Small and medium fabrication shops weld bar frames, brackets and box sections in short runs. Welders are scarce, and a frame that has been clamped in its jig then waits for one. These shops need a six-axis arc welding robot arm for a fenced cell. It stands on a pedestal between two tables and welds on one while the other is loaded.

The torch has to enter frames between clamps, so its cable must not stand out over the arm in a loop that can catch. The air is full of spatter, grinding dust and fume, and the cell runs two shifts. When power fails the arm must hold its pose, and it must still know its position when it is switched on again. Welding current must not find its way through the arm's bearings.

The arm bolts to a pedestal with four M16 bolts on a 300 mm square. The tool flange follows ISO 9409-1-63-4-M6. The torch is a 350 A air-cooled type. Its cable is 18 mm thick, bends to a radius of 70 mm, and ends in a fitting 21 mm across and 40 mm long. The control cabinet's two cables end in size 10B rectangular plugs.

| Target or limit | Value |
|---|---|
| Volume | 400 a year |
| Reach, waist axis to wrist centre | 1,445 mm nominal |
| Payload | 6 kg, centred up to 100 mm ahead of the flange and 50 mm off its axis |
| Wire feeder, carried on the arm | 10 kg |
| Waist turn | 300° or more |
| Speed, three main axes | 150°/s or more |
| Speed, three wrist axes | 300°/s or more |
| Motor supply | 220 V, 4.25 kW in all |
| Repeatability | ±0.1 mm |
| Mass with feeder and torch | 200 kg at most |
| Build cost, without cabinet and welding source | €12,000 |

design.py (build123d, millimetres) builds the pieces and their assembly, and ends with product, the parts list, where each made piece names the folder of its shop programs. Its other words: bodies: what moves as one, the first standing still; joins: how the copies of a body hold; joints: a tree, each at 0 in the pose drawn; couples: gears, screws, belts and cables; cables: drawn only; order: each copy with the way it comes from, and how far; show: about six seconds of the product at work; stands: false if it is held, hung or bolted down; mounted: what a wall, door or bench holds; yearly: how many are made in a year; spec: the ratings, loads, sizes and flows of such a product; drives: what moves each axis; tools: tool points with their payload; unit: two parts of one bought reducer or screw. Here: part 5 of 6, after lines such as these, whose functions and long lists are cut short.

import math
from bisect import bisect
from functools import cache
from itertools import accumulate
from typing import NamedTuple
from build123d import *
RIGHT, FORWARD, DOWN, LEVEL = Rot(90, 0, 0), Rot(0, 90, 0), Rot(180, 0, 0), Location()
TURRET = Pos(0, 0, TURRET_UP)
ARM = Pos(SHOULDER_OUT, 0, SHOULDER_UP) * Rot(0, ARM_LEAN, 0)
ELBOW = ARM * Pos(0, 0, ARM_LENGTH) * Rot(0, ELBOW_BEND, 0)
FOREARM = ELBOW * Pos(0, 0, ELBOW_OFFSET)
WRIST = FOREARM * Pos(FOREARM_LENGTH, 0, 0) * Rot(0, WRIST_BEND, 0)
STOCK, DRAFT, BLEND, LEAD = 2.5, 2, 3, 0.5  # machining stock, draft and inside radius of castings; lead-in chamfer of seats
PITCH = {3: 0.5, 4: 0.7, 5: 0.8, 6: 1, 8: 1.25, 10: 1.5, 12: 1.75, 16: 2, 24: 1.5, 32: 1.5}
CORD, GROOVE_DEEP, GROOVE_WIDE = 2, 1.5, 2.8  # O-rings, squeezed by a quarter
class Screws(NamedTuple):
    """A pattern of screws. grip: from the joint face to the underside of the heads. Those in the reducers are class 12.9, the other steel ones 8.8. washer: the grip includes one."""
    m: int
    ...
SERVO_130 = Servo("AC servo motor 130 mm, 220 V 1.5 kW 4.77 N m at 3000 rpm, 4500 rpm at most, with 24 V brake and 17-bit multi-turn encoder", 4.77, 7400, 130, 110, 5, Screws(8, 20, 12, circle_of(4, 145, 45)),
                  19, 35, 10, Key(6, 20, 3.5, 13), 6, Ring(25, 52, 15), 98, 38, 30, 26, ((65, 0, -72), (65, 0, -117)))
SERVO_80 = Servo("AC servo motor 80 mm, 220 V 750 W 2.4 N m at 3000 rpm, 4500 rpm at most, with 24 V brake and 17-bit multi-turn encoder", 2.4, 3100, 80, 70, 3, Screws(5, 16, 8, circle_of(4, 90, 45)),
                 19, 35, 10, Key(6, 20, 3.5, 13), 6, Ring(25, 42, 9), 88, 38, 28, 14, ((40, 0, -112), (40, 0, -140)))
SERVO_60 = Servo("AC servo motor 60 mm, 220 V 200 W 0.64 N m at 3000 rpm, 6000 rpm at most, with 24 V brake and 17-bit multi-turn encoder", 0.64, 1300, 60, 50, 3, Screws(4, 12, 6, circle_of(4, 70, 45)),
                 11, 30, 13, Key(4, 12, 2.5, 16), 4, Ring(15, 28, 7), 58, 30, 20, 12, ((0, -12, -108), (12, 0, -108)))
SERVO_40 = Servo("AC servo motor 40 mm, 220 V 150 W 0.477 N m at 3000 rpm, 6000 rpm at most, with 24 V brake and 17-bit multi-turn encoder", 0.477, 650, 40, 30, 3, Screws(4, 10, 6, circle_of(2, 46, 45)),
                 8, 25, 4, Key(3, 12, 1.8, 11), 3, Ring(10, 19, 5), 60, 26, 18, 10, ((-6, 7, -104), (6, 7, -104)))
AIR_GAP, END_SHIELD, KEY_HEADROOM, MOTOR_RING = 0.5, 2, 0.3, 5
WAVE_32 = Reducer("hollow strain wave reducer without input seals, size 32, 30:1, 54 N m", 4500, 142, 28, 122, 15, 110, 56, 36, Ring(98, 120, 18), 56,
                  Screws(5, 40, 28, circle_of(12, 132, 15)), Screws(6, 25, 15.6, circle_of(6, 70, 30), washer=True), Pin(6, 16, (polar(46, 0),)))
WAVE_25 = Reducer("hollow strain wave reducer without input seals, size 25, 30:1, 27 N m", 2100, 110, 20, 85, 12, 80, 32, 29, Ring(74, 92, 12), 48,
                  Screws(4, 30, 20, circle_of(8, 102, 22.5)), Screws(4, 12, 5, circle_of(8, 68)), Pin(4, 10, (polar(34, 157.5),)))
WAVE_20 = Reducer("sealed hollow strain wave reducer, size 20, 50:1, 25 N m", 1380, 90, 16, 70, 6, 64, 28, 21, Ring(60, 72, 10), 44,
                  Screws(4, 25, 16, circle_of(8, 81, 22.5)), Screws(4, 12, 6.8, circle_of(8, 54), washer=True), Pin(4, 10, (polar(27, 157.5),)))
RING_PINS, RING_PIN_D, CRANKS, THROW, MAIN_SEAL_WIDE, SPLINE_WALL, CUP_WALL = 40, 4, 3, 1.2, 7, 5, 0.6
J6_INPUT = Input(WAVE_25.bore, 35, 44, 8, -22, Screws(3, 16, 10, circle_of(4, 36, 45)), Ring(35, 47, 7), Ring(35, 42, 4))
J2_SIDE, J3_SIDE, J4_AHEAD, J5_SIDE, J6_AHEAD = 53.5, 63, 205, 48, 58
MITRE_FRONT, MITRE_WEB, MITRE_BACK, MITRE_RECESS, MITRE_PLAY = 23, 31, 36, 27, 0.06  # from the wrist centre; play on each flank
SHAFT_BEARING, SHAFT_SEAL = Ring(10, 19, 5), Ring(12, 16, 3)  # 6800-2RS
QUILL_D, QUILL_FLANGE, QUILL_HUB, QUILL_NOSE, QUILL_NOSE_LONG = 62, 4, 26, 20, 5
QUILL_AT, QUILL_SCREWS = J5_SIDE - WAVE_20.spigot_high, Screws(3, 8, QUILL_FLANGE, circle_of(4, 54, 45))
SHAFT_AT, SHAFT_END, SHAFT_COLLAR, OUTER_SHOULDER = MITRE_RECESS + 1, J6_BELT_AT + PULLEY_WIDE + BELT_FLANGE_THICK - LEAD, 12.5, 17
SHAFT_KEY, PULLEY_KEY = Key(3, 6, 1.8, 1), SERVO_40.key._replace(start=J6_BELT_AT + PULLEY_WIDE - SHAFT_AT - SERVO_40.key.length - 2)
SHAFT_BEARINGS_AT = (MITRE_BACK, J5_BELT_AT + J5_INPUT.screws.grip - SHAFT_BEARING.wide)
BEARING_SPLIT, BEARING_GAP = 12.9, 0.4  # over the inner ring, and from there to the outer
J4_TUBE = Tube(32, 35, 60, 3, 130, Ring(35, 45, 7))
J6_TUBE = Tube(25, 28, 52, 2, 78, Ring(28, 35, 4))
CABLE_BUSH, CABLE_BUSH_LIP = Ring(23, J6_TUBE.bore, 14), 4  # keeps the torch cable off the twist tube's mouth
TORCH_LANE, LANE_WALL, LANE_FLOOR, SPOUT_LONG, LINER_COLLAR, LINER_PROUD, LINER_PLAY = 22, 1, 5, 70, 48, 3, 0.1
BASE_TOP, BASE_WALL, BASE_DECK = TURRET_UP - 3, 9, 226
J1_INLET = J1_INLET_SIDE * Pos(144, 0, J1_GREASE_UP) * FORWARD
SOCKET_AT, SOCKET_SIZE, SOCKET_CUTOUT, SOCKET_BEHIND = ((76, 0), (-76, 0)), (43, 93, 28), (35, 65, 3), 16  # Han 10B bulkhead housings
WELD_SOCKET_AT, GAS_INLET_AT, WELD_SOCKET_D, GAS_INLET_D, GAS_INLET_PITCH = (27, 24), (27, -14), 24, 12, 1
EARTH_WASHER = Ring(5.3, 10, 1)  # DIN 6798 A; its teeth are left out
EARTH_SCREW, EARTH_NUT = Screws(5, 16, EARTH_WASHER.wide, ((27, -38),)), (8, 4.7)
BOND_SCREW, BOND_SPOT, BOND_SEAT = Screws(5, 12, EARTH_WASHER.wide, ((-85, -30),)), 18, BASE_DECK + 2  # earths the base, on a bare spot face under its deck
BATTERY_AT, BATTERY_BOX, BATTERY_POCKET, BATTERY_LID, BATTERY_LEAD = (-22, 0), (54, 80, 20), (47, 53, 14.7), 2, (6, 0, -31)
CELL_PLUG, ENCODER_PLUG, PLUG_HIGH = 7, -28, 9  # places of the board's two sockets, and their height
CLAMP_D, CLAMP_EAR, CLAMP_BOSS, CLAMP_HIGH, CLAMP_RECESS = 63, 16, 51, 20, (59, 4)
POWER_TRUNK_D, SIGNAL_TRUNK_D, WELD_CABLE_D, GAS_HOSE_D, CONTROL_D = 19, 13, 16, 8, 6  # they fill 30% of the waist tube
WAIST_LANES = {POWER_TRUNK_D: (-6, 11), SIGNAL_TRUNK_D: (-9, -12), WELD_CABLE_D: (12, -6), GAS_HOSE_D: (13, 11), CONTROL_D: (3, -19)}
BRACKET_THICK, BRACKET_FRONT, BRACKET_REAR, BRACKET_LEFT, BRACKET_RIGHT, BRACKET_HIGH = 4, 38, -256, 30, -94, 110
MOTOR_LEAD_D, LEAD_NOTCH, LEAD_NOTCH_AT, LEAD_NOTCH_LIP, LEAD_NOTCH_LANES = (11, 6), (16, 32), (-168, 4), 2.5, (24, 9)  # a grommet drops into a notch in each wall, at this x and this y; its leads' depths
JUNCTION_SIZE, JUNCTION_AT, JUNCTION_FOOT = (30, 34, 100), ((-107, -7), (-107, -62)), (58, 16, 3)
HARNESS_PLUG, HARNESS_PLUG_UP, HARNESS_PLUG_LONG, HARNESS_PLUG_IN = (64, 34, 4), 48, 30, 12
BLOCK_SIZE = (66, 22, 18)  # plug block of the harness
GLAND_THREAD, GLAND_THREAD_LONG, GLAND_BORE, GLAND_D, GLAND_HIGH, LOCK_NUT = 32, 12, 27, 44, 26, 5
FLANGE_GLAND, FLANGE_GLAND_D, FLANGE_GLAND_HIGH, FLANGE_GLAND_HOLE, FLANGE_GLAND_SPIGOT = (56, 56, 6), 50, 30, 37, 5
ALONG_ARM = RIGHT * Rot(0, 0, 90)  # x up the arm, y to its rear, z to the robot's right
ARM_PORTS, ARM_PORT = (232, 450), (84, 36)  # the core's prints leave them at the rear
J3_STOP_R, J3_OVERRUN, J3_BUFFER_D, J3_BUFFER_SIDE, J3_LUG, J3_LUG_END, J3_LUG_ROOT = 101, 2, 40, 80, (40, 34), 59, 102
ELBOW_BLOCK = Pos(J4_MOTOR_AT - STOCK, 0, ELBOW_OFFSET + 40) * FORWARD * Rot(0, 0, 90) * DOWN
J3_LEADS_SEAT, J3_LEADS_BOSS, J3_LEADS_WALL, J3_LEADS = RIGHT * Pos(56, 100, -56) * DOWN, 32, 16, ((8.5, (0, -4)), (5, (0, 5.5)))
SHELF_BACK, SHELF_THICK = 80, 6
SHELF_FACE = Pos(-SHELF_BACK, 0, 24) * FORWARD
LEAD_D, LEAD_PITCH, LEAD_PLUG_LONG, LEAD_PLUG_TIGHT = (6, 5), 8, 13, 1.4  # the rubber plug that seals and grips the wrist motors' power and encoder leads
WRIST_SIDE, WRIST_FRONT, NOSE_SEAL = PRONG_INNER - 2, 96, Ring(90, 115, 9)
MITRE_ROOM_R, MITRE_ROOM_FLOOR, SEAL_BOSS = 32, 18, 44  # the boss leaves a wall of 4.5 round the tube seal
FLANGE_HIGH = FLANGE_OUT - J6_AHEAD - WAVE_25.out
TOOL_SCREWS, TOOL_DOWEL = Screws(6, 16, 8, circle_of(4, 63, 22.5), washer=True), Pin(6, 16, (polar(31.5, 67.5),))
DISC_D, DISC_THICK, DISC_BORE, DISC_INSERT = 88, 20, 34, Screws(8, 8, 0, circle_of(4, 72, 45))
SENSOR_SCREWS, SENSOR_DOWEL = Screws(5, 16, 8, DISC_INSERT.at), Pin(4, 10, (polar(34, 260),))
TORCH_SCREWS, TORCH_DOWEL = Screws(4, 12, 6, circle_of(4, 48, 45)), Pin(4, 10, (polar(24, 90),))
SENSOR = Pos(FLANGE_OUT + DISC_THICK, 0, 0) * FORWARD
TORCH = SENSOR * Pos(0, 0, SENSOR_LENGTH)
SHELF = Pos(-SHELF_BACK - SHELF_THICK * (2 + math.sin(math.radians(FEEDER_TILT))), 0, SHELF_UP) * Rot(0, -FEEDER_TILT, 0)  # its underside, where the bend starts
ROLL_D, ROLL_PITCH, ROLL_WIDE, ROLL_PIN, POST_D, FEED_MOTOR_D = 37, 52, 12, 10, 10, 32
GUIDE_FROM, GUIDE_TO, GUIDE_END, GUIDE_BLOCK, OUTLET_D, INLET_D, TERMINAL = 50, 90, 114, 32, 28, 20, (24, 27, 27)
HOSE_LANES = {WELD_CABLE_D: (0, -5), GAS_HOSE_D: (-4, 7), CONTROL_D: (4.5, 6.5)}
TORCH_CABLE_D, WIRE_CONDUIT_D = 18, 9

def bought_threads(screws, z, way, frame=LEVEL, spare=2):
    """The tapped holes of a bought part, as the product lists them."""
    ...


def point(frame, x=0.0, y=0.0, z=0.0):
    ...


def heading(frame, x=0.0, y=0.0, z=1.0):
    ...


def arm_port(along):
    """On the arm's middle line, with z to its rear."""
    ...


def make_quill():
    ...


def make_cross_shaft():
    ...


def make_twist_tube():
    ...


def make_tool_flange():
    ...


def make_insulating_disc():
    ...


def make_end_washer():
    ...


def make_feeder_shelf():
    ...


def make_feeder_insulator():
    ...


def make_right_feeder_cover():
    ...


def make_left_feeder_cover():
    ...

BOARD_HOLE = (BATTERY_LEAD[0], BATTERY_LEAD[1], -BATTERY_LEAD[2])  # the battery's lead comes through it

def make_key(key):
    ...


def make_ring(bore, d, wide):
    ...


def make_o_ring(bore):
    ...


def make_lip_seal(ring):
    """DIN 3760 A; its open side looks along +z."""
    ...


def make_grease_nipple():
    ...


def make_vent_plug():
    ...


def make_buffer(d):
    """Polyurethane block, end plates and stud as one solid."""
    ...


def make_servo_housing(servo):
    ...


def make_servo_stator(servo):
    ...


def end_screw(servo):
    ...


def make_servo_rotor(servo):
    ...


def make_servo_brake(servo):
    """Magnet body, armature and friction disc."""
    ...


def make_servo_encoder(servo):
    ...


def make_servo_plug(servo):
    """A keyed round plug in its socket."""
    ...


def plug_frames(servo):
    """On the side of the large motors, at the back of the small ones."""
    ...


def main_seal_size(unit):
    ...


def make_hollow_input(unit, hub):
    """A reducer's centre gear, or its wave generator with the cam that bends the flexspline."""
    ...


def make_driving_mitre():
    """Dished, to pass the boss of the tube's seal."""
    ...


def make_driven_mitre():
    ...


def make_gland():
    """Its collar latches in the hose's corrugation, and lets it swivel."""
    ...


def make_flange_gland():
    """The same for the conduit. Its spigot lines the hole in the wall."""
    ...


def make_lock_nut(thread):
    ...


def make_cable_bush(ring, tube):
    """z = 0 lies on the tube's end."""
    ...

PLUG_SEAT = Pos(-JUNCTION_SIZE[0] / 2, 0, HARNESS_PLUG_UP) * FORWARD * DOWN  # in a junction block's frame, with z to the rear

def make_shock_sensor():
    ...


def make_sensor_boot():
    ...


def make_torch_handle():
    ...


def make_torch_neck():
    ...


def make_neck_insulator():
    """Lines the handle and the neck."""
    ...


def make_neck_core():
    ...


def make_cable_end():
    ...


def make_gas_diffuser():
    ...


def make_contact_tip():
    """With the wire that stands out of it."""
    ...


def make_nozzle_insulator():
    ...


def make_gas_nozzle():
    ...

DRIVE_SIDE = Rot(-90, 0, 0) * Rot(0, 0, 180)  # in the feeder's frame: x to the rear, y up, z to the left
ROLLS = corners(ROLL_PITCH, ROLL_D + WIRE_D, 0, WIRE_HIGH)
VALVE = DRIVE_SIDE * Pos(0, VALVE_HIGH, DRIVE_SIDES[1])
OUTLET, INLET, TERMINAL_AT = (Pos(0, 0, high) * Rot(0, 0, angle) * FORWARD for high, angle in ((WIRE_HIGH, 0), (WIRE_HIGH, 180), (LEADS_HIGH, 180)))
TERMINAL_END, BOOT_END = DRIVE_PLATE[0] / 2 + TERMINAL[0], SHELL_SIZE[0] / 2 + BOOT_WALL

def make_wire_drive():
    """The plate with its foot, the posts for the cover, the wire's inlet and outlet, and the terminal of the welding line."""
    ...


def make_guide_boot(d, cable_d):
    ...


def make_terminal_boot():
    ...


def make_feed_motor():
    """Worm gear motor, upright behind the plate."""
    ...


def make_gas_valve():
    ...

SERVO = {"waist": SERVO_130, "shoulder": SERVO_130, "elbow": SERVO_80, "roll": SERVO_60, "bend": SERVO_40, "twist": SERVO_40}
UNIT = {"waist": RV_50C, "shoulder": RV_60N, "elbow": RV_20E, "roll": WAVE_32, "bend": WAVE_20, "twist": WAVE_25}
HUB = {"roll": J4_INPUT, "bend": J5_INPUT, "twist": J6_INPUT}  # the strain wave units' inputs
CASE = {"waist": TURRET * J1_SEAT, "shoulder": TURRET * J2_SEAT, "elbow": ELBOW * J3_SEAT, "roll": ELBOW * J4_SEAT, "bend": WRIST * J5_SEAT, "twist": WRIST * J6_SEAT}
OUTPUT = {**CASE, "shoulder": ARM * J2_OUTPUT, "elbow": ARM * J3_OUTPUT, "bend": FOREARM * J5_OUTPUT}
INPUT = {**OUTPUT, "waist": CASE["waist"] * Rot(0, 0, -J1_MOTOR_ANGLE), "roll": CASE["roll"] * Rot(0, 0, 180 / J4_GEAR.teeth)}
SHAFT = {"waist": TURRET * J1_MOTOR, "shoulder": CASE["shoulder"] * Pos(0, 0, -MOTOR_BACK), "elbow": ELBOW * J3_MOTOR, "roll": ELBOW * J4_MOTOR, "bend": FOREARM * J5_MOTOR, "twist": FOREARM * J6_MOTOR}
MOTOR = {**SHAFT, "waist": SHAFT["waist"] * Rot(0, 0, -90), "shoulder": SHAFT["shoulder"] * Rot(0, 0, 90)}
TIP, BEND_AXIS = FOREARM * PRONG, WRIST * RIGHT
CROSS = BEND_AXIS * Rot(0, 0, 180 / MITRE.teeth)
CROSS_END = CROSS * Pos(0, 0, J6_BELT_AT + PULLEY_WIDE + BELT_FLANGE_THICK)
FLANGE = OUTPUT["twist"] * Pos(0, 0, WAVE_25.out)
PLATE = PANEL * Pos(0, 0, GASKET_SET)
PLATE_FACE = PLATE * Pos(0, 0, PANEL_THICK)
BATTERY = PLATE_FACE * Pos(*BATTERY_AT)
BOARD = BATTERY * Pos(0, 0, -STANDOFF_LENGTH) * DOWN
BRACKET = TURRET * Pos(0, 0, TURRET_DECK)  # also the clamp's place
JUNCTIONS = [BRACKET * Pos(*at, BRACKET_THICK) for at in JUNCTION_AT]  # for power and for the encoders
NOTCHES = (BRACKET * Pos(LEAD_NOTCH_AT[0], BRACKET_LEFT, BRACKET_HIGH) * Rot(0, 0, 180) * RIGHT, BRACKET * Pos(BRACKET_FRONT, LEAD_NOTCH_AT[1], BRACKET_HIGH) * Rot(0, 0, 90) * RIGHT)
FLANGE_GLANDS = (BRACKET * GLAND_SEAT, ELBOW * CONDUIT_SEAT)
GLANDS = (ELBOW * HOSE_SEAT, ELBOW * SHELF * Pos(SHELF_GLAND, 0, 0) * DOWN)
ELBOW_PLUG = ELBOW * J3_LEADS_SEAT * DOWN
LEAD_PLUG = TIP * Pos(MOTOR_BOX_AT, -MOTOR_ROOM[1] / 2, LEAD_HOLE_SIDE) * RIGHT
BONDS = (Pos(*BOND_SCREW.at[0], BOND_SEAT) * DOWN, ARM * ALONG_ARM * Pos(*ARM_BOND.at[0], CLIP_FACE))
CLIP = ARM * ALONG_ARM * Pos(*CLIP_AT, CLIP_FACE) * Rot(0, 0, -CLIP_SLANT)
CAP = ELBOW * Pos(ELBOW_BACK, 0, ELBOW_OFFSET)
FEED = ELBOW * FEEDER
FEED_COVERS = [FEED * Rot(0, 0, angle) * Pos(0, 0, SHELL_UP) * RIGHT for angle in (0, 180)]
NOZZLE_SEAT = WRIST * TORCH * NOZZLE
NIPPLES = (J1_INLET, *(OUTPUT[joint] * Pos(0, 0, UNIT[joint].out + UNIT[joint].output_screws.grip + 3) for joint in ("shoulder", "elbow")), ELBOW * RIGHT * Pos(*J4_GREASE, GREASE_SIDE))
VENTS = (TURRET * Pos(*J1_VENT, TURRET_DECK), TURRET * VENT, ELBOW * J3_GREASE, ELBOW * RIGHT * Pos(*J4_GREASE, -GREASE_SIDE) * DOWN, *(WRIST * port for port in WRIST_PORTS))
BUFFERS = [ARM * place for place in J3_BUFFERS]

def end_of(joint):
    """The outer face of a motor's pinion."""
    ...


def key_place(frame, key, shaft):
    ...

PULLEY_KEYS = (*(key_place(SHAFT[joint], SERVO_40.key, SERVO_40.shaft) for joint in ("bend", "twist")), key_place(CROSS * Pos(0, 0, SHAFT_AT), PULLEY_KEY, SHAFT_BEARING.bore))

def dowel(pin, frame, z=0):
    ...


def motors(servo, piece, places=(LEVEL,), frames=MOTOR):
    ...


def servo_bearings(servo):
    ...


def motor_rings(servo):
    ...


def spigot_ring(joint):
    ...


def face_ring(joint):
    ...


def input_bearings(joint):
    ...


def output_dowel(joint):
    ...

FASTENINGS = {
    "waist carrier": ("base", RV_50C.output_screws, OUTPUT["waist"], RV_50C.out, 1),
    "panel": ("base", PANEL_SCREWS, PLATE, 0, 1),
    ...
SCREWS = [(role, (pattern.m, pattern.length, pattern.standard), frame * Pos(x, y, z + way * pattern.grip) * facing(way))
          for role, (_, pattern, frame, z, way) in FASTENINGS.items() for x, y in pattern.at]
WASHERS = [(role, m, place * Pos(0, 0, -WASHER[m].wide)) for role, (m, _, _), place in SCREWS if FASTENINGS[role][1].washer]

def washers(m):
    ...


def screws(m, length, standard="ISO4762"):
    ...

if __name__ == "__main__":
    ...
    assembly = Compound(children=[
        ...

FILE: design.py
        *input_bearings("twist"),  # Twist unit input bearing
        INPUT["twist"] * make_hollow_input(WAVE_25, J6_INPUT),  # Twist wave generator-1
        spigot_ring("twist"),  # Twist spigot O-ring-1
        face_ring("twist"),  # Twist face O-ring-1
        BEND_AXIS * Pos(0, 0, QUILL_AT) * make_quill(),  # Quill-1
        BEND_AXIS * Pos(0, 0, QUILL_AT + GROOVE_DEEP - CORD / 2) * make_o_ring(WAVE_20.ring - CORD),  # Bend face O-ring-1

        BEND_AXIS * Pos(0, 0, QUILL_AT + QUILL_NOSE_LONG - LEAD) * DOWN * make_lip_seal(SHAFT_SEAL),  # Cross shaft seal-1
        *[CROSS * Pos(0, 0, z) * make_ring(SHAFT_BEARING.bore, BEARING_SPLIT, SHAFT_BEARING.wide) for z in SHAFT_BEARINGS_AT],  # Bearing inner ring
        *[CROSS * Pos(0, 0, z) * make_ring(BEARING_SPLIT + BEARING_GAP, SHAFT_BEARING.d, SHAFT_BEARING.wide) for z in SHAFT_BEARINGS_AT],  # Bearing outer ring
        CROSS * Pos(0, 0, SHAFT_AT) * make_cross_shaft(),  # Cross shaft-1
        CROSS * make_driving_mitre(),  # Driving mitre gear-1
        WRIST * FORWARD * make_driven_mitre(),  # Driven mitre gear-1
        *[place * make_end_washer() for place in (end_of("roll"), CROSS * Pos(0, 0, MITRE_RECESS) * DOWN, CROSS_END)],  # End washer
        FLANGE * make_twist_tube(),  # Twist tube-1
        FLANGE * Pos(0, 0, J6_TUBE.flange_high - J6_TUBE.length) * make_cable_bush(CABLE_BUSH, J6_TUBE),  # Cable bush-1
        WRIST * FORWARD * Pos(0, 0, MITRE_ROOM_FLOOR - J6_TUBE.seal.wide) * make_lip_seal(J6_TUBE.seal),  # Twist tube seal-1
        WRIST * FORWARD * Pos(0, 0, WRIST_FRONT) * DOWN * make_lip_seal(NOSE_SEAL),  # Nose seal-1
        FLANGE * make_tool_flange(),  # Tool flange-1
        # torch
        FLANGE * Pos(0, 0, FLANGE_HIGH) * make_insulating_disc(),  # Insulating disc-1
        WRIST * SENSOR * make_shock_sensor(),  # Shock sensor-1
        *[WRIST * SENSOR * Pos(*at, -DISC_INSERT.length) * make_ring(SENSOR_SCREWS.m, DISC_INSERT.m, DISC_INSERT.length) for at in DISC_INSERT.at],  # Threaded insert
        WRIST * SENSOR * make_sensor_boot(),  # Sensor boot-1
        WRIST * TORCH * make_torch_handle(),  # Torch handle-1
        WRIST * TORCH * make_torch_neck(),  # Torch neck-1
        WRIST * TORCH * make_neck_insulator(),  # Neck insulator-1
        WRIST * TORCH * make_neck_core(),  # Neck core-1
        WRIST * TORCH * make_cable_end(),  # Torch cable end-1
        NOZZLE_SEAT * make_nozzle_insulator(),  # Nozzle insulator-1
        NOZZLE_SEAT * make_gas_diffuser(),  # Gas diffuser-1
        NOZZLE_SEAT * make_contact_tip(),  # Contact tip-1
        NOZZLE_SEAT * make_gas_nozzle(),  # Gas nozzle-1
        # wire feeder
        ELBOW * SHELF * make_feeder_shelf(),  # Feeder shelf-1
        FEED * make_feeder_insulator(),  # Feeder insulator-1
        FEED * make_wire_drive(),  # Wire drive-1
        *[FEED * DRIVE_SIDE * Pos(*at, -ROLL_WIDE / 2) * make_ring(ROLL_PIN, ROLL_D, ROLL_WIDE) for at in ROLLS],  # Feed roll
        FEED * make_feed_motor(),  # Feed motor-1
        FEED * VALVE * make_gas_valve(),  # Gas valve-1
        FEED * OUTLET * make_guide_boot(OUTLET_D, TORCH_CABLE_D),  # Outlet boot-1
        FEED * INLET * make_guide_boot(INLET_D, WIRE_CONDUIT_D),  # Inlet boot-1
        FEED * TERMINAL_AT * make_terminal_boot(),  # Terminal boot-1
        FEED_COVERS[0] * make_right_feeder_cover(),  # Right feeder cover-1
        FEED_COVERS[1] * make_left_feeder_cover(),  # Left feeder cover-1
        # servo motors
        *motors(SERVO_130, make_servo_housing(SERVO_130)),  # Servo 130 housing
        *motors(SERVO_130, make_servo_stator(SERVO_130)),  # Servo 130 stator
        *motors(SERVO_130, make_servo_rotor(SERVO_130), frames=SHAFT),  # Servo 130 rotor
        *servo_bearings(SERVO_130),  # Servo 130 bearing
        *motors(SERVO_130, make_servo_brake(SERVO_130)),  # Servo 130 brake
        *motors(SERVO_130, make_servo_encoder(SERVO_130)),  # Servo 130 encoder
        *motors(SERVO_130, make_servo_plug(SERVO_130), plug_frames(SERVO_130)),  # Servo 130 plug
        *motor_rings(SERVO_130),  # Servo 130 O-ring
        *motors(SERVO_80, make_servo_housing(SERVO_80)),  # Servo 80 housing
        *motors(SERVO_80, make_servo_stator(SERVO_80)),  # Servo 80 stator
        *motors(SERVO_80, make_servo_rotor(SERVO_80)),  # Servo 80 rotor
        *servo_bearings(SERVO_80),  # Servo 80 bearing
        *motors(SERVO_80, make_servo_brake(SERVO_80)),  # Servo 80 brake
        *motors(SERVO_80, make_servo_encoder(SERVO_80)),  # Servo 80 encoder
        *motors(SERVO_80, make_servo_plug(SERVO_80), plug_frames(SERVO_80)),  # Servo 80 plug
        *motor_rings(SERVO_80),  # Servo 80 O-ring
        *motors(SERVO_60, make_servo_housing(SERVO_60)),  # Servo 60 housing
        *motors(SERVO_60, make_servo_stator(SERVO_60)),  # Servo 60 stator
        *motors(SERVO_60, make_servo_rotor(SERVO_60)),  # Servo 60 rotor
        *servo_bearings(SERVO_60),  # Servo 60 bearing
        *motors(SERVO_60, make_servo_brake(SERVO_60)),  # Servo 60 brake
        *motors(SERVO_60, make_servo_encoder(SERVO_60)),  # Servo 60 encoder
        *motors(SERVO_60, make_servo_plug(SERVO_60), plug_frames(SERVO_60)),  # Servo 60 plug
        *motor_rings(SERVO_60),  # Servo 60 O-ring
        *motors(SERVO_40, make_servo_housing(SERVO_40)),  # Servo 40 housing
        *motors(SERVO_40, make_servo_stator(SERVO_40)),  # Servo 40 stator
        *motors(SERVO_40, make_servo_rotor(SERVO_40)),  # Servo 40 rotor
        *servo_bearings(SERVO_40),  # Servo 40 bearing
        *motors(SERVO_40, make_servo_brake(SERVO_40)),  # Servo 40 brake
        *motors(SERVO_40, make_servo_encoder(SERVO_40)),  # Servo 40 encoder
        *motors(SERVO_40, make_servo_plug(SERVO_40), plug_frames(SERVO_40)),  # Servo 40 plug
        # keys, dowels and fittings
        *[key_place(SHAFT[joint], SERVO_130.key, SERVO_130.shaft) * make_key(SERVO_130.key) for joint in ("waist", "shoulder", "elbow")],  # Key 6x6
        key_place(SHAFT["roll"], SERVO_60.key, SERVO_60.shaft) * make_key(SERVO_60.key),  # Key 4x4-1
        key_place(CROSS * Pos(0, 0, SHAFT_AT), SHAFT_KEY, SHAFT_BEARING.bore) * make_key(SHAFT_KEY),  # Key 3x3-1
        *[place * make_key(SERVO_40.key) for place in PULLEY_KEYS],  # Pulley key
        *[output_dowel(joint) for joint in ("waist", "shoulder")],  # Dowel 8x20
        *[output_dowel("elbow"), output_dowel("roll"), dowel(TOOL_DOWEL, FLANGE, FLANGE_HIGH)],  # Dowel 6x16
        *[output_dowel("bend"), output_dowel("twist"), dowel(SENSOR_DOWEL, WRIST * SENSOR), dowel(TORCH_DOWEL, WRIST * TORCH)],  # Dowel 4x10
        *[place * make_buffer(J3_BUFFER_D) for place in BUFFERS],  # Buffer
        *[place * make_grease_nipple() for place in NIPPLES],  # Grease nipple
        *[place * make_vent_plug() for place in VENTS],  # Vent plug
        *[place * make_gland() for place in GLANDS],  # Gland
        GLANDS[1] * Pos(0, 0, -SHELF_THICK) * DOWN * make_lock_nut(GLAND_THREAD),  # Lock nut M32-1
        *[place * make_flange_gland() for place in FLANGE_GLANDS],  # Flange gland
        *washers(4),  # Washer M4
        *washers(6),  # Washer M6
        *washers(10),  # Washer M10
        *washers(12),  # Washer M12
        *screws(3, 6),  # Screw M3x6
        *screws(3, 8),  # Screw M3x8
        *screws(3, 12),  # Screw M3x12
        *screws(3, 16),  # Screw M3x16
        *screws(4, 8),  # Screw M4x8
        *screws(4, 10),  # Screw M4x10
        *screws(4, 12),  # Screw M4x12
        *screws(4, 16),  # Screw M4x16
        *screws(4, 25),  # Screw M4x25
        *screws(4, 30),  # Screw M4x30
        *screws(5, 12),  # Screw M5x12
        *screws(5, 16),  # Screw M5x16
        *screws(5, 20),  # Screw M5x20
        *screws(5, 40),  # Screw M5x40
        *screws(6, 12),  # Screw M6x12
        *screws(6, 16),  # Screw M6x16
        *screws(6, 20),  # Screw M6x20
        *screws(6, 25),  # Screw M6x25
        *screws(6, 30),  # Screw M6x30
        *screws(6, 35),  # Screw M6x35
        *screws(6, 45),  # Screw M6x45
        *screws(8, 20),  # Screw M8x20
        *screws(10, 30),  # Screw M10x30
        *screws(10, 40),  # Screw M10x40
        *screws(12, 45),  # Screw M12x45
        *screws(4, 8, "ISO7380"),  # Button screw M4x8
        *screws(4, 10, "ISO7380"),  # Button screw M4x10
        *screws(5, 12, "ISO7380"),  # Button screw M5x12
        *screws(4, 10, "PA6"),  # Plastic screw M4x10
    ])


# ================================================================ the product
def made(folder, material, finish):
    return {"folder": folder, "material": material, "finish": finish}


def bought(name, finish, material, grams=None, threads=()):
    return {"bought": name, "finish": finish, "material": material, **({"grams": round(grams, 1)} if grams else {}), **({"threads": list(threads)} if threads else {})}


def thread(male, d, start, end, pitch=None):
    return {"male": male, "d": d, "pitch": pitch or PITCH[d], "from": [0, 0, start], "to": [0, 0, end]}


def stud(screws, z=0):
    return thread(True, screws.m, z, z - screws.length)


def copies(name, *numbers):
    return [f"{name}-{n}" for n in numbers or (1,)]


def screw_name(m, length, standard):
    return {"ISO4762": "Screw", "ISO7380": "Button screw", "PA6": "Plastic screw"}[standard] + f" M{m}x{length}"


def screw_piece(m, length, standard):
    if standard == "PA6":
        return bought(f"button head screw M{m}x{length}, polyamide", "black plastic", "PA6", threads=[stud(Screws(m, length, 0))])
    return {"bought": f"{standard} M{m}x{length}"}


def screw_copies(role):
    size = next(size for its_role, size, _ in SCREWS if its_role == role)
    return [f"{screw_name(*size)}-{n}" for n, its_role in enumerate((r for r, s, _ in SCREWS if s == size), 1) if its_role == role]


def washer_copies(role):
    m = FASTENINGS[role][1].m
    return [f"Washer M{m}-{n}" for n, its_role in enumerate((r for r, size, _ in WASHERS if size == m), 1) if its_role == role]


WHITE, BLACK, GREY, STEEL, DARK_STEEL, RUBBER = "#ecece6 paint", "#17181a paint", "#33373d paint", "steel", "blackened steel", "black rubber"
# The parts of a bought unit: how many, the share of its mass in each (0: as drawn), finish and material
SERVO_PARTS = {"housing": (1, 0.3, BLACK, "aluminium"), "stator": (1, 0.26, "copper", "steel"), "rotor": (1, 0.18, STEEL, "steel"), "bearing": (2, 0.015, STEEL, "steel"),
               "brake": (1, 0.19, DARK_STEEL, "steel"), "encoder": (1, 0.02, "#1d6b3a plastic", "PA6"), "plug": (2, 0, "zinc steel", "aluminium")}
CYCLOIDAL_PARTS = {"case": (1, 0.36, DARK_STEEL, "steel"), "carrier": (1, 0.345, STEEL, "steel"), "main bearing": (2, 0.04, STEEL, "steel"), "main seal": (1, 0, RUBBER, "rubber NBR"),
                   "disc": (2, 0.065, STEEL, "steel"), "crank": (CRANKS, 0, STEEL, "steel")}
WAVE_PARTS = {"housing": (1, 0.38, DARK_STEEL, "steel"), "flexspline": (1, 0, STEEL, "steel"), "cross roller": (1, 0.08, STEEL, "steel"), "output seal": (1, 0, RUBBER, "rubber NBR"),
              "circular spline": (1, 0.28, STEEL, "steel"), "input bearing": (2, 0, STEEL, "steel")}
UNIT_PARTS = {joint: WAVE_PARTS if joint in HUB else CYCLOIDAL_PARTS for joint in UNIT} | {"bend": WAVE_PARTS | {"input seal": (2, 0, RUBBER, "rubber NBR")}}
INPUT_GEAR_SHARE, WAVE_GENERATOR_SHARE = 0.05, 0.19
UNIT_NAME = {"waist": "Waist", "shoulder": "Shoulder", "elbow": "Elbow", "roll": "Roll unit", "bend": "Bend unit", "twist": "Twist unit"}
TORCH_NAME, DRIVE_NAME, HOLDER_NAME = "air-cooled robot MIG torch 350 A, insulated 35 degree neck, 1.2 mm wire, swivel cable end", "four-roll wire drive 24 V 80 W with 24 V gas valve and insulating boots", "holder for three separately wired R6 cells, with lid and brass inserts"
JUNCTION_NAME = "potted harness junction with a keyed, latching 32-way plug, 250 V 16 A, IP65"
SENSOR_NAME = "hollow torch shock sensor, 24 V break contact on a slip ring"


def unit_pieces(prefix, unit, parts, threads):
    return {f"{prefix} {part}": bought(unit.name, finish, material, share * unit.grams, threads.get(part, ())) for part, (_, share, finish, material) in parts.items()}


def servo_pieces(servo):
    threads = {"rotor": bought_threads(end_screw(servo), servo.shaft_out, 1)}
    ring = {f"Servo {servo.frame} O-ring": o_ring(servo.pilot + MOTOR_RING - CORD)} if servo is not SERVO_40 else {}
    return unit_pieces(f"Servo {servo.frame}", servo, SERVO_PARTS, threads) | ring


def reducer_pieces(joint):
    unit, name, parts = UNIT[joint], UNIT_NAME[joint].split()[0], UNIT_PARTS[joint]
    threads = bought_threads(unit.output_screws, unit.out, 1)
    rings = {f"{name} spigot O-ring": o_ring(unit.spigot - 2 * GROOVE_DEEP), f"{name} face O-ring": o_ring(unit.ring - CORD)}
    seal = {f"{name} main seal": lip_seal(main_seal_size(unit))} if "main seal" in parts else {}
    quill = bought_threads(QUILL_SCREWS, -unit.spigot_high, -1) if joint == "bend" else ()
    return unit_pieces(UNIT_NAME[joint], unit, parts, {"carrier": threads, "circular spline": threads, "housing": quill}) | rings | seal


def input_piece(unit, share, hub=None):
    return bought(unit.name, STEEL, "steel", share * unit.grams, bought_threads(hub.screws, hub.face, math.copysign(1, hub.face)) if hub else ())


def o_ring(bore):
    return {"bought": f"ORING {bore:g}x{CORD}"}


def lip_seal(ring):
    return bought("radial shaft seal, form A, {}x{}x{} NBR".format(*ring), RUBBER, "rubber NBR")


def key_piece(key):
    return bought(f"parallel key DIN 6885 A {key.wide}x{key.wide}x{key.length}", STEEL, "steel")


def lock_nut(d, pitch):
    return bought(f"lock nut M{d}x{pitch}", "nickel", "brass", threads=[thread(False, d, 0, LOCK_NUT, pitch)])


def of_unit(prefix, parts, n, *chosen):
    """The copies of some parts, or of all, in the n-th unit of this name."""
    return [f"{prefix} {part}-{(n - 1) * parts[part][0] + k}" for part in chosen or parts for k in range(1, parts[part][0] + 1)]


def servo(joint, *chosen):
    return of_unit(f"Servo {SERVO[joint].frame}", SERVO_PARTS, [j for j in SERVO if SERVO[j] is SERVO[joint]].index(joint) + 1, *chosen)


def stator(joint):
    return servo(joint, *(part for part in SERVO_PARTS if part != "rotor"))


def reducer(joint, *chosen):
    return of_unit(UNIT_NAME[joint], UNIT_PARTS[joint], 1, *chosen)


def round_input(joint):
    """The bearings and any seals of a strain wave unit's input: the rear one of each, then the front one."""
    return reducer(joint, *(part for part in UNIT_PARTS[joint] if part.startswith("input")))


def case_side(joint):
    if joint in HUB:
        return reducer(joint, "housing", "flexspline", "cross roller", "output seal") + round_input(joint)[::2]
    return reducer(joint, "case", "main bearing", "main seal")


def output_side(joint):
    if joint in HUB:
        return reducer(joint, "circular spline") + round_input(joint)[1::2]
    return reducer(joint, "carrier", "disc", "crank")


def ones(*names):
    return [f"{name}-1" for name in names]


TORCH_PARTS = ones("Torch handle", "Torch neck", "Neck insulator", "Neck core", "Torch cable end", "Gas diffuser", "Contact tip", "Nozzle insulator", "Gas nozzle")
DRIVE_PARTS = [*ones("Wire drive", "Feed motor", "Gas valve", "Outlet boot", "Inlet boot", "Terminal boot"), *copies("Feed roll", 1, 2, 3, 4)]
# Inside bought units the cranks and discs ride with their carrier, the bearings' inner rings with their housing, and the feed rolls stand still
# The belts run round their pulleys but are listed with the forearm
BODIES = {
    "base": ones("Base"),
    "turret": [*ones("Turret", "Waist spigot O-ring", "Waist tube seal", "Waist stop", "Stop sleeve", "Shoulder spigot O-ring", "Conduit bracket", "Harness hood", "Line clamp", "Flange gland"),
               *case_side("waist"), *case_side("shoulder"), *copies("Waist centre bearing", 1, 2), *stator("waist"), *stator("shoulder"), *copies("Servo 130 O-ring", 1, 2), *copies("Shoulder buffer", 1, 2),
               *copies("Vent plug", 1, 2), *copies("Junction block", 1, 2), *copies("Harness plug", 1, 2), *copies("Notch grommet", 1, 2)],
    "lower arm": [*ones("Lower arm", "Hub cover", "Shoulder cover", "Shoulder face O-ring", "Elbow face O-ring", "Dowel 6x16"), "Dowel 8x20-2", *output_side("shoulder"), *output_side("elbow"),
                  *copies("Buffer", 1, 2), *copies("Grease nipple", 2, 3), *copies("Port plug", 1, 2), "Conduit clip-1", "Earth washer-3"],
    "elbow housing": [*ones("Elbow housing", "Elbow cap", "Grommet", "Plug block", "Elbow spigot O-ring", "Roll spigot O-ring", "Roll tube seal", "Servo 80 O-ring", "Servo 60 O-ring", "Feeder shelf", "Feeder insulator",
                            "Right feeder cover", "Left feeder cover", "Lock nut M32"), *case_side("elbow"), *case_side("roll"), *stator("elbow"), *stator("roll"), *DRIVE_PARTS, *copies("Gland", 1, 2),
                      "Flange gland-2", "Elbow lead plug-1", "Grease nipple-4", *copies("Vent plug", 3, 4)],
    "forearm": [*ones("Forearm", "Roll tube", "Roll liner", "Roll face O-ring", "Bend belt", "Twist belt", "Cover gasket", "Belt cover", "Lid gasket", "Motor lid", "Lead plug", "Dowel 4x10"), "Dowel 6x16-2",
                *output_side("roll"), *output_side("bend"), *stator("bend"), *stator("twist"), *copies("Motor plate", 1, 2)],
    "wrist": [*ones("Wrist body", "Quill", "Bend face O-ring", "Cross shaft seal", "Twist tube seal", "Nose seal", "Bend spigot O-ring", "Twist spigot O-ring", "Bearing outer ring"), *case_side("bend"), *case_side("twist"),
              *copies("Vent plug", 5, 6)],
    "flange": [*ones("Tool flange", "Twist tube", "Cable bush", "Twist face O-ring", "Insulating disc", "Shock sensor", "Sensor boot"), *TORCH_PARTS, *output_side("twist"), *copies("Dowel 4x10", 2, 3, 4), "Dowel 6x16-3",
               *copies("Threaded insert", 1, 2, 3, 4)],
    "waist input": ones("Waist centre gear", "Waist gear"),
    "roll input": ones("Roll wave generator", "Roll gear"),
    "bend input": [*ones("Bend wave generator", "Large pulley"), "Bearing outer ring-2"],
    "twist input": ones("Twist wave generator", "Driven mitre gear"),
    "cross shaft": [*ones("Cross shaft", "Driving mitre gear", "Key 3x3", "Twist pulley", "Belt flange"), *copies("End washer", 2, 3), "Pulley key-3", *copies("Bearing inner ring", 1, 2)],
    "waist rotor": [*servo("waist", "rotor"), *ones("Waist pinion", "Waist washer", "Key 6x6")],
    "shoulder rotor": [*servo("shoulder", "rotor"), "Shoulder input gear-1", "Key 6x6-2"],
    "elbow rotor": [*servo("elbow", "rotor"), "Elbow input gear-1", "Key 6x6-3"],
    "roll rotor": [*servo("roll", "rotor"), *ones("Roll pinion", "End washer", "Key 4x4")],
    "bend rotor": [*servo("bend", "rotor"), *ones("Small pulley", "Pulley key", "Pulley washer")],
    "twist rotor": [*servo("twist", "rotor"), "Small pulley-2", "Pulley key-2", "Pulley washer-2"],
}


def hinge(name, on, moves, frame, way=1, travel=None):
    return {"name": name, "type": "hinge", "on": on, "moves": moves, "at": point(frame), "axis": heading(frame, z=way), **({"range": list(travel)} if travel else {})}


def spindle(name, on, frame, way=1):
    return hinge(name, on, name, frame, way)


def drive(joint, stage, reduction, efficiency, drag, limit, peak, speed, **more):
    """stage: the ratio of the gears or belt ahead of the reducer; limit: what the reducer bears all day."""
    rated = min((SERVO[joint].torque * stage - drag) * reduction * efficiency, limit)
    return {"joint": joint, "by": servo(joint, "stator", "rotor"), "rated": round(rated), "peak": peak, "speed": speed, "brake": True, **more}


# ---------------------------------------------------------------- steps of the assembly
def put(pieces, frame, way, travel):
    return {"put": [pieces] if isinstance(pieces, str) else pieces, "from": heading(frame, z=way), "travel": travel}


def fasten(role, room=30):
    _, pattern, frame, _, way = FASTENINGS[role]
    return put(screw_copies(role), frame, way, pattern.length + room)


def fasten_on_washers(role, room=30):
    step = fasten(role, room)
    return step | {"put": washer_copies(role)}, step


def stretch(piece):
    return {"put": [piece], "in_place": "opened"}


def group(name, first, *steps):
    return {"group": name, "steps": [{"put": [first] if isinstance(first, str) else first}, *steps]}


def cycloidal_unit(joint, dowel, *steps, more=()):
    """The reducer as it is sold, with its seals and its dowel."""
    name, face = UNIT_NAME[joint], OUTPUT[joint]
    return group(f"{joint} unit", [*reducer(joint, *(part for part in CYCLOIDAL_PARTS if part != "main seal")), *more], put(f"{name} main seal-1", face, 1, 30), stretch(f"{name} spigot O-ring-1"),
                 put(f"{name} face O-ring-1", face, 1, 20), put(dowel, face, 1, 20), *steps)


def keyed_motor(joint, key, ring, wheel, washer, role):
    frame = SHAFT[joint]
    return group(f"{joint} motor", servo(joint), put(ring, frame, 1, 50), put(key, frame * FORWARD, 1, 20), put(wheel, frame, 1, 40), *([put(washer, frame, 1, 20)] if washer else []), fasten(role))


def belt_motor(joint, n):
    frame = MOTOR[joint]
    return group(f"{joint} motor", servo(joint), put(f"Motor plate-{n}", frame, 1, 40), fasten(f"{joint} motor", 100), put(f"Pulley key-{n}", frame * FORWARD, 1, 30), put(f"Small pulley-{n}", frame, 1, 30),
                 put(f"Pulley washer-{n}", frame, 1, 20), fasten(f"{joint} motor's pulley"))


def fit_motor(joint, travel):
    return put(f"@{joint} motor", MOTOR[joint], -1, travel), fasten(f"{joint} motor", 180)


# Cables are threaded, and rooms filled with grease, before their covers go on; the steps leave that out
# The belts are slipped over their pulleys and tightened by the motor plates, not wound
ORDER = [
    group("twist unit", [*reducer("twist"), "Twist wave generator-1"], stretch("Twist spigot O-ring-1"), put("Driven mitre gear-1", INPUT["twist"], -1, 20), fasten("driven mitre")),
    group("twist tube", "Twist tube-1", put("Cable bush-1", FLANGE, -1, 30)),
    group("quill", "Quill-1", put(ones("Bearing inner ring", "Bearing outer ring"), CROSS, -1, 20), put("Cross shaft seal-1", CROSS, 1, 20), put("Cross shaft-1", CROSS, 1, 30)),
    group("bend unit", [*reducer("bend"), "Bend wave generator-1"], stretch("Bend spigot O-ring-1"), put("Dowel 4x10-1", OUTPUT["bend"], 1, 20), put("Bend face O-ring-1", CROSS, -1, 20), put("@quill", CROSS, -1, 90),
          fasten("quill"), put("Key 3x3-1", CROSS * FORWARD, 1, 50), put("Driving mitre gear-1", CROSS, -1, 20), put("End washer-2", CROSS, -1, 20), fasten("driving mitre")),
    group("wrist", "Wrist body-1", put("Twist tube seal-1", FLANGE, 1, 100), put("@twist unit", FLANGE, 1, 100), fasten("twist case"), put("Twist face O-ring-1", FLANGE, 1, 20), put("@twist tube", FLANGE, 1, 100),
          put("Dowel 4x10-2", FLANGE, 1, 30), put("Nose seal-1", FLANGE, 1, 30), put("Tool flange-1", FLANGE, 1, 30), fasten("flange"), put("@bend unit", CROSS, 1, 100), fasten("bend case", 60),
          put(copies("Vent plug", 5, 6), VENTS[4], 1, 30)),
    belt_motor("bend", 1),
    belt_motor("twist", 2),
    group("forearm", "Forearm-1", {"put": ["Lead plug-1"], "path": [list(Vector(heading(LEAD_PLUG)) * -(LEAD_PLUG_LONG + 3)), list(Vector(heading(TIP)) * -50)]},
          put("@wrist", TIP, -1, 200), *fasten_on_washers("bend output"), put("Large pulley-1", TIP, 1, 40), fasten("large pulley"), put(["Bearing inner ring-2", "Bearing outer ring-2"], TIP, 1, 30),
          {"put": ["Pulley key-3"], "path": [list(Vector(heading(CROSS * FORWARD)) * PULLEY_KEY.wide), list(Vector(heading(TIP)) * 30)]}, put("Twist pulley-1", TIP, 1, 30),
          put("@bend motor", TIP, 1, 140), put("@twist motor", TIP, 1, 140), {"put": ["Bend belt-1"], "in_place": "wound"}, {"put": ["Twist belt-1"], "in_place": "wound"},
          put("Belt flange-1", TIP, 1, 20), put("End washer-3", TIP, 1, 20), fasten("twist pulley"), fasten("bend plate"), fasten("twist plate"),
          put("Cover gasket-1", TIP, 1, 40), put("Belt cover-1", TIP, 1, 40), fasten("belt cover"), put("Lid gasket-1", TIP, -1, 20), put("Motor lid-1", TIP, -1, 20), fasten("motor lid")),
    group("roll unit", [*reducer("roll"), "Roll wave generator-1"], stretch("Roll spigot O-ring-1"), put("Roll gear-1", INPUT["roll"], -1, 20), fasten("roll gear"), put("Roll face O-ring-1", OUTPUT["roll"], 1, 20),
          put("Dowel 6x16-2", OUTPUT["roll"], 1, 20)),
    keyed_motor("roll", "Key 4x4-1", "Servo 60 O-ring-1", "Roll pinion-1", "End washer-1", "roll pinion"),
    cycloidal_unit("elbow", "Dowel 6x16-1"),
    keyed_motor("elbow", "Key 6x6-3", "Servo 80 O-ring-1", "Elbow input gear-1", None, "elbow input"),
    group("elbow", "Elbow housing-1", put("Roll tube seal-1", CASE["roll"], 1, 120), put("@roll unit", CASE["roll"], 1, 120), fasten("roll case"), put("Roll tube-1", CASE["roll"], 1, 150), *fit_motor("roll", 170),
          put("Plug block-1", ELBOW * ELBOW_BLOCK, 1, 130), fasten("plug block", 130), put("@elbow unit", CASE["elbow"], 1, 60), fasten("elbow case"), *fit_motor("elbow", 180),
          put("Flange gland-2", FLANGE_GLANDS[1], 1, 20), fasten("upper gland", 40), put("Gland-1", GLANDS[0], 1, 40), put("Elbow lead plug-1", ELBOW_PLUG, -1, 30),
          put("Grease nipple-4", NIPPLES[3], 1, 20), put("Vent plug-3", VENTS[2], 1, 20), put("Vent plug-4", VENTS[3], 1, 20)),
    cycloidal_unit("waist", "Dowel 8x20-1", put("Waist gear-1", INPUT["waist"], -1, 20), fasten("waist gear"), put("Waist centre bearing-2", INPUT["waist"], -1, 20), more=ones("Waist centre gear", "Waist centre bearing")),
    cycloidal_unit("shoulder", "Dowel 8x20-2"),
    group("turret", "Turret-1", put("Waist tube seal-1", LEVEL, 1, 30), put("@waist unit", LEVEL, -1, 80), fasten("waist case"), put("Waist tube-1", LEVEL, -1, 150), put("Waist bush-1", LEVEL, 1, 30),
          put("Waist stop-1", LEVEL, -1, 40), fasten("waist stop"), put("Stop sleeve-1", LEVEL, -1, 40),
          put("@shoulder unit", CASE["shoulder"], 1, 100), fasten("shoulder case"), put(copies("Shoulder buffer", 1, 2), LEVEL, 1, 30), put(copies("Vent plug", 1, 2), LEVEL, 1, 20)),
    keyed_motor("waist", "Key 6x6-1", "Servo 130 O-ring-1", "Waist pinion-1", "Waist washer-1", "waist pinion"),
    keyed_motor("shoulder", "Key 6x6-2", "Servo 130 O-ring-2", "Shoulder input gear-1", None, "shoulder input"),
    group("bracket", "Conduit bracket-1", put("Flange gland-1", FLANGE_GLANDS[0], 1, 20), fasten("lower gland", 40), put(copies("Junction block", 1, 2), LEVEL, 1, 120), fasten("junction 1", 110), fasten("junction 2", 110)),
    group("lower arm", "Lower arm-1", *(put(f"Buffer-{n}", place, 1, 20) for n, place in enumerate(BUFFERS, 1)), put(copies("Grease nipple", 2, 3), NIPPLES[1], 1, 50),
          put("Conduit clip-1", CLIP, 1, 20), fasten("clip"), put("Earth washer-3", BONDS[1], 1, 20), fasten("arm bond"),
          *(put(f"Port plug-{n}", ARM * arm_port(along), 1, 30) for n, along in enumerate(ARM_PORTS, 1))),
    group("disc", "Insulating disc-1", put([*copies("Threaded insert", 1, 2, 3, 4), "Dowel 4x10-3"], FLANGE, 1, 20)),
    group("wire drive", DRIVE_PARTS, fasten("feed motor", 50), put("Feeder insulator-1", FEED, -1, 20), fasten("wire drive")),
    group("shelf", "Feeder shelf-1", put("Gland-2", GLANDS[1], 1, 30), put("Lock nut M32-1", GLANDS[1], -1, 20)),
    group("cap", "Elbow cap-1", put("Grommet-1", CAP * FORWARD, -1, 20)),
    group("panel", "Connector panel-1", put(copies("Standoff", 1, 2, 3, 4), PLATE, 1, 20), put(ones("Power socket", "Signal socket", "Welding socket", "Gas inlet", "Earth washer"), PLATE, 1, 30),
          fasten("power socket"), fasten("signal socket"), fasten("earth"), put(ones("Lock nut M24", "Lock nut M12", "Earth nut"), PLATE, -1, 30), put("Battery board-1", BOARD, 1, 20), fasten("board")),
    {"put": ["Base-1"]}, put("Earth washer-2", BONDS[0], 1, 20), fasten("bond", 240), put("Waist bush-2", LEVEL, -1, 30), put(copies("Drain plug", 1, 2, 3, 4), LEVEL, -1, 30), put("Grease nipple-1", J1_INLET, 1, 20), put("Grease way O-ring-1", LEVEL, 1, 20),
    put("@turret", LEVEL, 1, 100), fasten("waist carrier", 240), put("Line clamp-1", LEVEL, 1, 30), fasten("clamp"), put("@bracket", LEVEL, 1, 120), fasten("bracket", 120),
    put(copies("Harness plug", 1, 2), JUNCTIONS[0] * PLUG_SEAT, 1, 20), put(copies("Notch grommet", 1, 2), LEVEL, 1, 40), *fit_motor("waist", 80), *fit_motor("shoulder", 160),
    put("Harness hood-1", LEVEL, 1, 120), fasten("hood"), fasten("hood's foot", 120),
    put("@lower arm", OUTPUT["shoulder"], 1, 100), *fasten_on_washers("shoulder carrier", 50), put("Shoulder cover-1", OUTPUT["shoulder"], 1, 20), fasten("shoulder cover"),
    put("@elbow", OUTPUT["elbow"], -1, 60), *fasten_on_washers("elbow carrier", 50), put("Hub cover-1", OUTPUT["elbow"], 1, 20), fasten("hub cover"),
    put("@forearm", OUTPUT["roll"], 1, 60), *fasten_on_washers("roll output", 180), put("Roll liner-1", OUTPUT["roll"], 1, 300), fasten("liner", 180), put("@cap", CAP * FORWARD, -1, 40), fasten("cap", 50),
    put("@shelf", ELBOW * SHELF_FACE, -1, 30), fasten("shelf", 10), put("@wire drive", FEED, 1, 30), *fasten_on_washers("insulator", 200),
    put("Right feeder cover-1", FEED_COVERS[0], 1, 70), fasten("right cover"), put("Left feeder cover-1", FEED_COVERS[1], 1, 70), fasten("left cover"),
    put("Dowel 6x16-3", FLANGE, 1, 20), put("@disc", FLANGE, 1, 20), *fasten_on_washers("tool"), put(ones("Shock sensor", "Sensor boot"), FLANGE, 1, 20), fasten("sensor", 60),
    put("Dowel 4x10-4", FLANGE, 1, 20), put(TORCH_PARTS, FLANGE, 1, 30), fasten("torch", 100),
    put("Panel gasket-1", PLATE, 1, 20), put("@panel", PLATE, 1, 40), fasten("panel"),
    put("Battery holder-1", PLATE, 1, 40), fasten("battery"), put(copies("Cell", 1, 2, 3), PLATE, 1, 20), put("Battery lid-1", PLATE, 1, 20), fasten("battery lid"), put("Wire coupling-1", LEVEL, 1, 40),
]

# ---------------------------------------------------------------- cables
def via(body, frame, at, way):
    return [body, point(frame, *at), heading(frame, *way)]


def cable(d, *through, finish=RUBBER):
    return {"d": d, "finish": finish, "through": list(through)}


def run(body, frame, *points):
    """Points (x, y, z) and their ways, in turn."""
    return [via(body, frame, at, way) for at, way in zip(points[::2], points[1::2])]


X, Y, Z, BACK, ASIDE, UNDER = (1, 0, 0), (0, 1, 0), (0, 0, 1), (-1, 0, 0), (0, -1, 0), (0, 0, -1)
ARM_SIDE, BLOCK = ARM * ALONG_ARM, ELBOW * ELBOW_BLOCK
POWER, SIGNAL, EARTH = "#c8641e rubber", "#2d7a46 rubber", "#a8b820 rubber"
HARNESS_D, TRUNK_PORT, MOTOR_LEAD_PORT = (13, 10), (6, 82), (-11, 90)  # the arm's power and encoder cores; where the trunk and the motors' leads leave a junction block
# Where each line lies in the conduit's lower gland, and where the welding line's lie in its upper one; they fill 60% of it
CONDUIT_LANES = {WELD_CABLE_D: (0, 8), HARNESS_D[0]: (0, -9), HARNESS_D[1]: (11, -1.5), GAS_HOSE_D: (-12, 1.5), CONTROL_D: (-11.5, -6.5)}
ELBOW_LANES = {WELD_CABLE_D: (3, -7.5), GAS_HOSE_D: (11.5, 2), CONTROL_D: (3.5, 4)}
LEAD_LANES = ((3.2, 11.7), (9, 8.8))  # of the wrist's power and encoder leads, from the roll axis
LINER_FRONT = J4_AHEAD + WAVE_32.out + J4_TUBE.flange_high + LINER_PROUD
LINER_REAR = LINER_FRONT - J4_TUBE.length - 2 * LINER_PROUD


def socket(at, way=UNDER):
    return via("base", PLATE_FACE, (*at, -SOCKET_BEHIND), way)


def plug(body, joint, k, way=UNDER):
    return via(body, MOTOR[joint] * plug_frames(SERVO[joint])[k], (0, 0, SERVO[joint].plug), way)


def straight(body, frame, at, start, end):
    """Through a hole, along the frame's z."""
    return [via(body, frame, (*at, z), Z if end > start else UNDER) for z in (start, end)]

def up_the_waist(d, at, in_base, in_hood):
    """From a socket half a turn round the inside of the base, which takes the waist's travel, and up through the clamp."""
    return socket(at), *run("base", LEVEL, *in_base), via("base", LEVEL, (*WAIST_LANES[d], BASE_DECK), Z), *straight("turret", BRACKET, WAIST_LANES[d], 0, CLAMP_HIGH), *run("turret", TURRET, *in_hood)


def junction(k, side, port, way):
    return via("turret", JUNCTIONS[k], (side * JUNCTION_SIZE[0] / 2, *port), way)


def into_conduit(d):
    return straight("turret", FLANGE_GLANDS[0], CONDUIT_LANES[d], -BRACKET_THICK / 2, FLANGE_GLAND_HIGH / 2)


def out_of_conduit(at):
    return straight("elbow housing", FLANGE_GLANDS[1], at, FLANGE_GLAND_HIGH / 2, -FLANGE_GLAND_SPIGOT)


def turret_lead(joint, k, inside, outside):
    """From a junction block through a grommet to a motor on the turret."""
    n = ("waist", "shoulder").index(joint)
    grommet = straight("turret", NOTCHES[n], (0, -LEAD_NOTCH_LANES[k]), -BRACKET_THICK - LEAD_NOTCH_LIP, LEAD_NOTCH_LIP)
    return cable(MOTOR_LEAD_D[k], junction(k, 2 * n - 1, MOTOR_LEAD_PORT, (BACK, X)[n]), *run("turret", TURRET, *inside), *grommet, *run("turret", TURRET, *outside), plug("turret", joint, k), finish=(POWER, SIGNAL)[k])


def harness(k, in_hood):
    return cable(HARNESS_D[k], via("turret", JUNCTIONS[k] * PLUG_SEAT, (0, 0, HARNESS_PLUG_LONG), Z), *run("turret", TURRET, *in_hood), *into_conduit(HARNESS_D[k]), finish=(POWER, SIGNAL)[k])


def welding_core(d, at, in_base, in_hood, in_elbow, at_feeder):
    """One core of the welding line, where it lies outside conduit and hose: below them, across the elbow's wiring room, and at the feeder."""
    x, y = HOSE_LANES[d]
    return (cable(d, *up_the_waist(d, at, in_base, in_hood), *into_conduit(d)),
            cable(d, *out_of_conduit(ELBOW_LANES[d]), *run("elbow housing", ELBOW, *in_elbow), *straight("elbow housing", GLANDS[0], (-x, -y), -GLAND_THREAD_LONG, GLAND_HIGH / 2)),
            cable(d, *straight("elbow housing", GLANDS[1], (-x, y), GLAND_HIGH / 2, -GLAND_THREAD_LONG), *run("elbow housing", FEED, *at_feeder), *straight("elbow housing", FEED * TERMINAL_AT, (x, y), BOOT_END, TERMINAL_END)))


def elbow_lead(d, at, points, end, finish):
    """From the end of the conduit into the wiring room."""
    return cable(d, *out_of_conduit(at), *run("elbow housing", ELBOW, *points), *end, finish=finish)


def to_elbow_motor(k, outside):
    return *straight("elbow housing", ELBOW_PLUG, J3_LEADS[k][1], LEAD_PLUG_LONG, 0), *run("elbow housing", ELBOW, *outside), plug("elbow housing", "elbow", k)


def wrist_lead(joint, k, coil, in_root, way_in):
    """From the plug block once round the grommet's sleeve in the cap, along the liner's lane, and up into the motors' box.
    The roll winds the coil half a turn tighter or looser, at a radius of 20 or more. 500 mm of lead lie free behind the liner: 360 degrees a metre, if it were all twist."""
    side = 1 if joint == "twist" else -1
    y, z = side * LEAD_LANES[k][0], LEAD_LANES[k][1]
    return cable(LEAD_D[k], via("elbow housing", BLOCK, (2.4 * y, -5, BLOCK_SIZE[2]), Z), *run("elbow housing", ELBOW, *coil), *run("forearm", FOREARM, (LINER_REAR, y, z), X, (LINER_FRONT, y, z), X), *run("forearm", FOREARM, *in_root),
                 *straight("forearm", LEAD_PLUG, (-side * LEAD_PITCH / 2, (k - 0.5) * LEAD_PITCH), LEAD_PLUG_LONG, 0), plug("forearm", joint, k, way_in), finish=(POWER, SIGNAL)[k])


# Rails. The controller and the welding source stand in cabinets of their own; all lines end on the connector panel.
#   Motors: six three-phase drives, 220 V. Power socket, 19 mm trunk, junction block, then one screened orange torsion lead to each motor, with three phases, earth and two brake cores:
#     waist and shoulder 18 A peak, 1.5 mm2 in 11 mm; by the harness plug, elbow 12 A, 0.75 mm2 in 8.5; roll 5 A, 0.5 mm2 in 6.5; bend and twist 3.4 A, 0.34 mm2 in 6, and in one 8 as far as the plug block.
#   Brakes: 24 V, 2.9 A in all, from the drives' brake outputs. The stop button, on the controller, drops motor power, brakes, arc and wire feed.
#   Encoders: 5 V, 0.1 A each, and a serial pair to each drive. Signal socket, 13 mm trunk, a second junction block and harness plug, then one green lead to each encoder.
#   Turn counts: 3.6 V, 0.3 mA from three lithium cells, through the battery board's diodes and fuse to the signal socket's insert and on with the encoder leads.
#   Welding: 14 to 36 V, 350 A from the welding socket in 70 mm2 H01N2-D, with the gas and, from the signal socket, the feeder's 24 V 4 A (motor and valve), unbroken to the feeder, and on in the torch cable to the contact tip.
#   Shock sensor: a 24 V break contact on the controller's safety input; two cores in the welding line and the torch cable, which branch off inside the sensor.
#   Earth: from the power socket to the panel's earth stud and on to the base's; a 2.5 mm2 core of trunk and harness to the lower arm's; a core in each orange lead to the motors on the other links.
# The cores of a trunk, a harness or a conduit are drawn as one cable, and lugs are left out
CABLES = [
    # In the base and under the hood
    cable(POWER_TRUNK_D, *up_the_waist(POWER_TRUNK_D, SOCKET_AT[0], ((-4, -125, 23), (1, -0.1, -0.2), (90, -72, 30), (0.5, 1, 0.5), (70, 8, 95), (-1, 0.6, 1)),
                                       ((-18, 8, 130), (-0.7, -0.2, 1), (-54, 1, 156), (-1, -0.1, 0.3))), junction(0, 1, TRUNK_PORT, (-1, 0, -0.1))),
    cable(SIGNAL_TRUNK_D, *up_the_waist(SIGNAL_TRUNK_D, SOCKET_AT[1], ((-72, 112, 28), (1, 0.2, -0.3), (38, 69, 25), (0.7, -1, 0.5), (38, -2, 102), (-0.5, -0.4, 1)),
                                        ((-38, -38, 150), (-1, -0.7, 0.6))), junction(1, 1, TRUNK_PORT, (-1, 0, -0.1))),
    *welding_core(WELD_CABLE_D, WELD_SOCKET_AT, ((-86, 71, 54), (0.9, 1, -0.5), (37, 112, 32), (1, -0.4, 0.2), (84, 43, 91), (-0.2, -1, 1)),
                  ((-21, -18, 152), (-1, -0.3, 0.7), (-101, -33, 173), (-1, 0, 0), (-186, -37, 150), (-0.9, -0.4, -0.6)),
                  (), ((-176, 11, 98), (0.2, -0.1, 1))),
    *welding_core(GAS_HOSE_D, GAS_INLET_AT, ((-48, 93, 52), (0.9, 1, -0.2), (77, 122, 40), (1, -0.6, 0.3), (97, 46, 105), (-0.8, -0.9, 1)),
                  ((-15, -24, 161), (-1, -0.8, 0.3), (-164, -26, 148), (-1, 0.3, -0.3)),
                  ((115, -25, 109), (-0.1, 1, 0)), ((-162, -12, 99), (0.2, 0, 1))),
    *welding_core(CONTROL_D, (SOCKET_AT[1][0], -22), ((7, 99, 26), (1, 0.1, 0), (117, 35, 31), (0.3, -1, 0.5), (83, -33, 97), (-1, -0.3, 0.9)),
                  ((-49, -36, 132), (-1, 0.1, 0.1), (-185, -30, 125), (-1, -0.2, -0.1)),
                  (), ((-150, 4, 120), (0.6, -0.1, 1))),
    cable(3, via("base", BATTERY, (*BATTERY_LEAD[1:], 0), UNDER), via("base", BOARD, (*BOARD_HOLE[1:], PLUG_HIGH), Z), via("base", BOARD, (0, (BOARD_HOLE[2] + CELL_PLUG) / 2, PLUG_HIGH + 12), ASIDE),
          via("base", BOARD, (0, CELL_PLUG, PLUG_HIGH), UNDER), finish="#b02020 rubber"),
    cable(5, via("base", BOARD, (0, ENCODER_PLUG, PLUG_HIGH), Z), via("base", LEVEL, (-195, 48, 100), (0, 1, -0.1)), socket((SOCKET_AT[1][0], 24), Z), finish=SIGNAL),
    cable(4, via("base", PLATE_FACE, (*EARTH_SCREW.at[0], EARTH_SCREW.grip - EARTH_SCREW.length), UNDER), via("base", LEVEL, (-202, -52, 43), (0, -1, 0.3)), socket((SOCKET_AT[0][0], -24), Z), finish=EARTH),
    cable(4, via("base", PLATE_FACE, (*EARTH_SCREW.at[0], EARTH_SCREW.grip - EARTH_SCREW.length), UNDER), via("base", LEVEL, (-157, -29, 96), (0.7, 0, 1)),
          via("base", BONDS[0], (0, 0, EARTH_WASHER.wide + BOND_SCREW.m), UNDER), finish=EARTH),
    turret_lead("waist", 0, ((-158, -3, 160), (-0.9, 1, -0.2)), ()),
    turret_lead("waist", 1, ((-164, -35, 173), (-0.3, 1, 0.1)), ()),
    turret_lead("shoulder", 0, (), ((81, 3, 183), (0.5, -0.1, 1), (86, -3, 238), (0.1, 0, 1), (108, 12, 283), (1, 0.9, 0.7), (139, 40, 282), (1, 0.9, -0.8))),
    turret_lead("shoulder", 1, ((-30, -36, 173), (0.9, 1, 0.1)), ((144, 83, 272), (0.7, 1, -0.6))),
    harness(0, ((-172, -10, 122), (-0.9, -0.3, -0.2), (-190, -20, 116), (-1, -0.8, -0.5), (-203, -35, 109), (-0.6, -1, -0.3), (-211, -52, 105), (-0.3, -1, -0.2))),
    harness(1, ((-229, -63, 148), (-0.9, 0.5, 0.6), (-250, -23, 171), (0.1, 1, 0.3), (-217, 18, 174), (0.9, 0.3, -0.2), (-174, 7, 152), (0.7, -1, -0.8), (-173, -27, 135), (-0.5, -1, -0.3))),
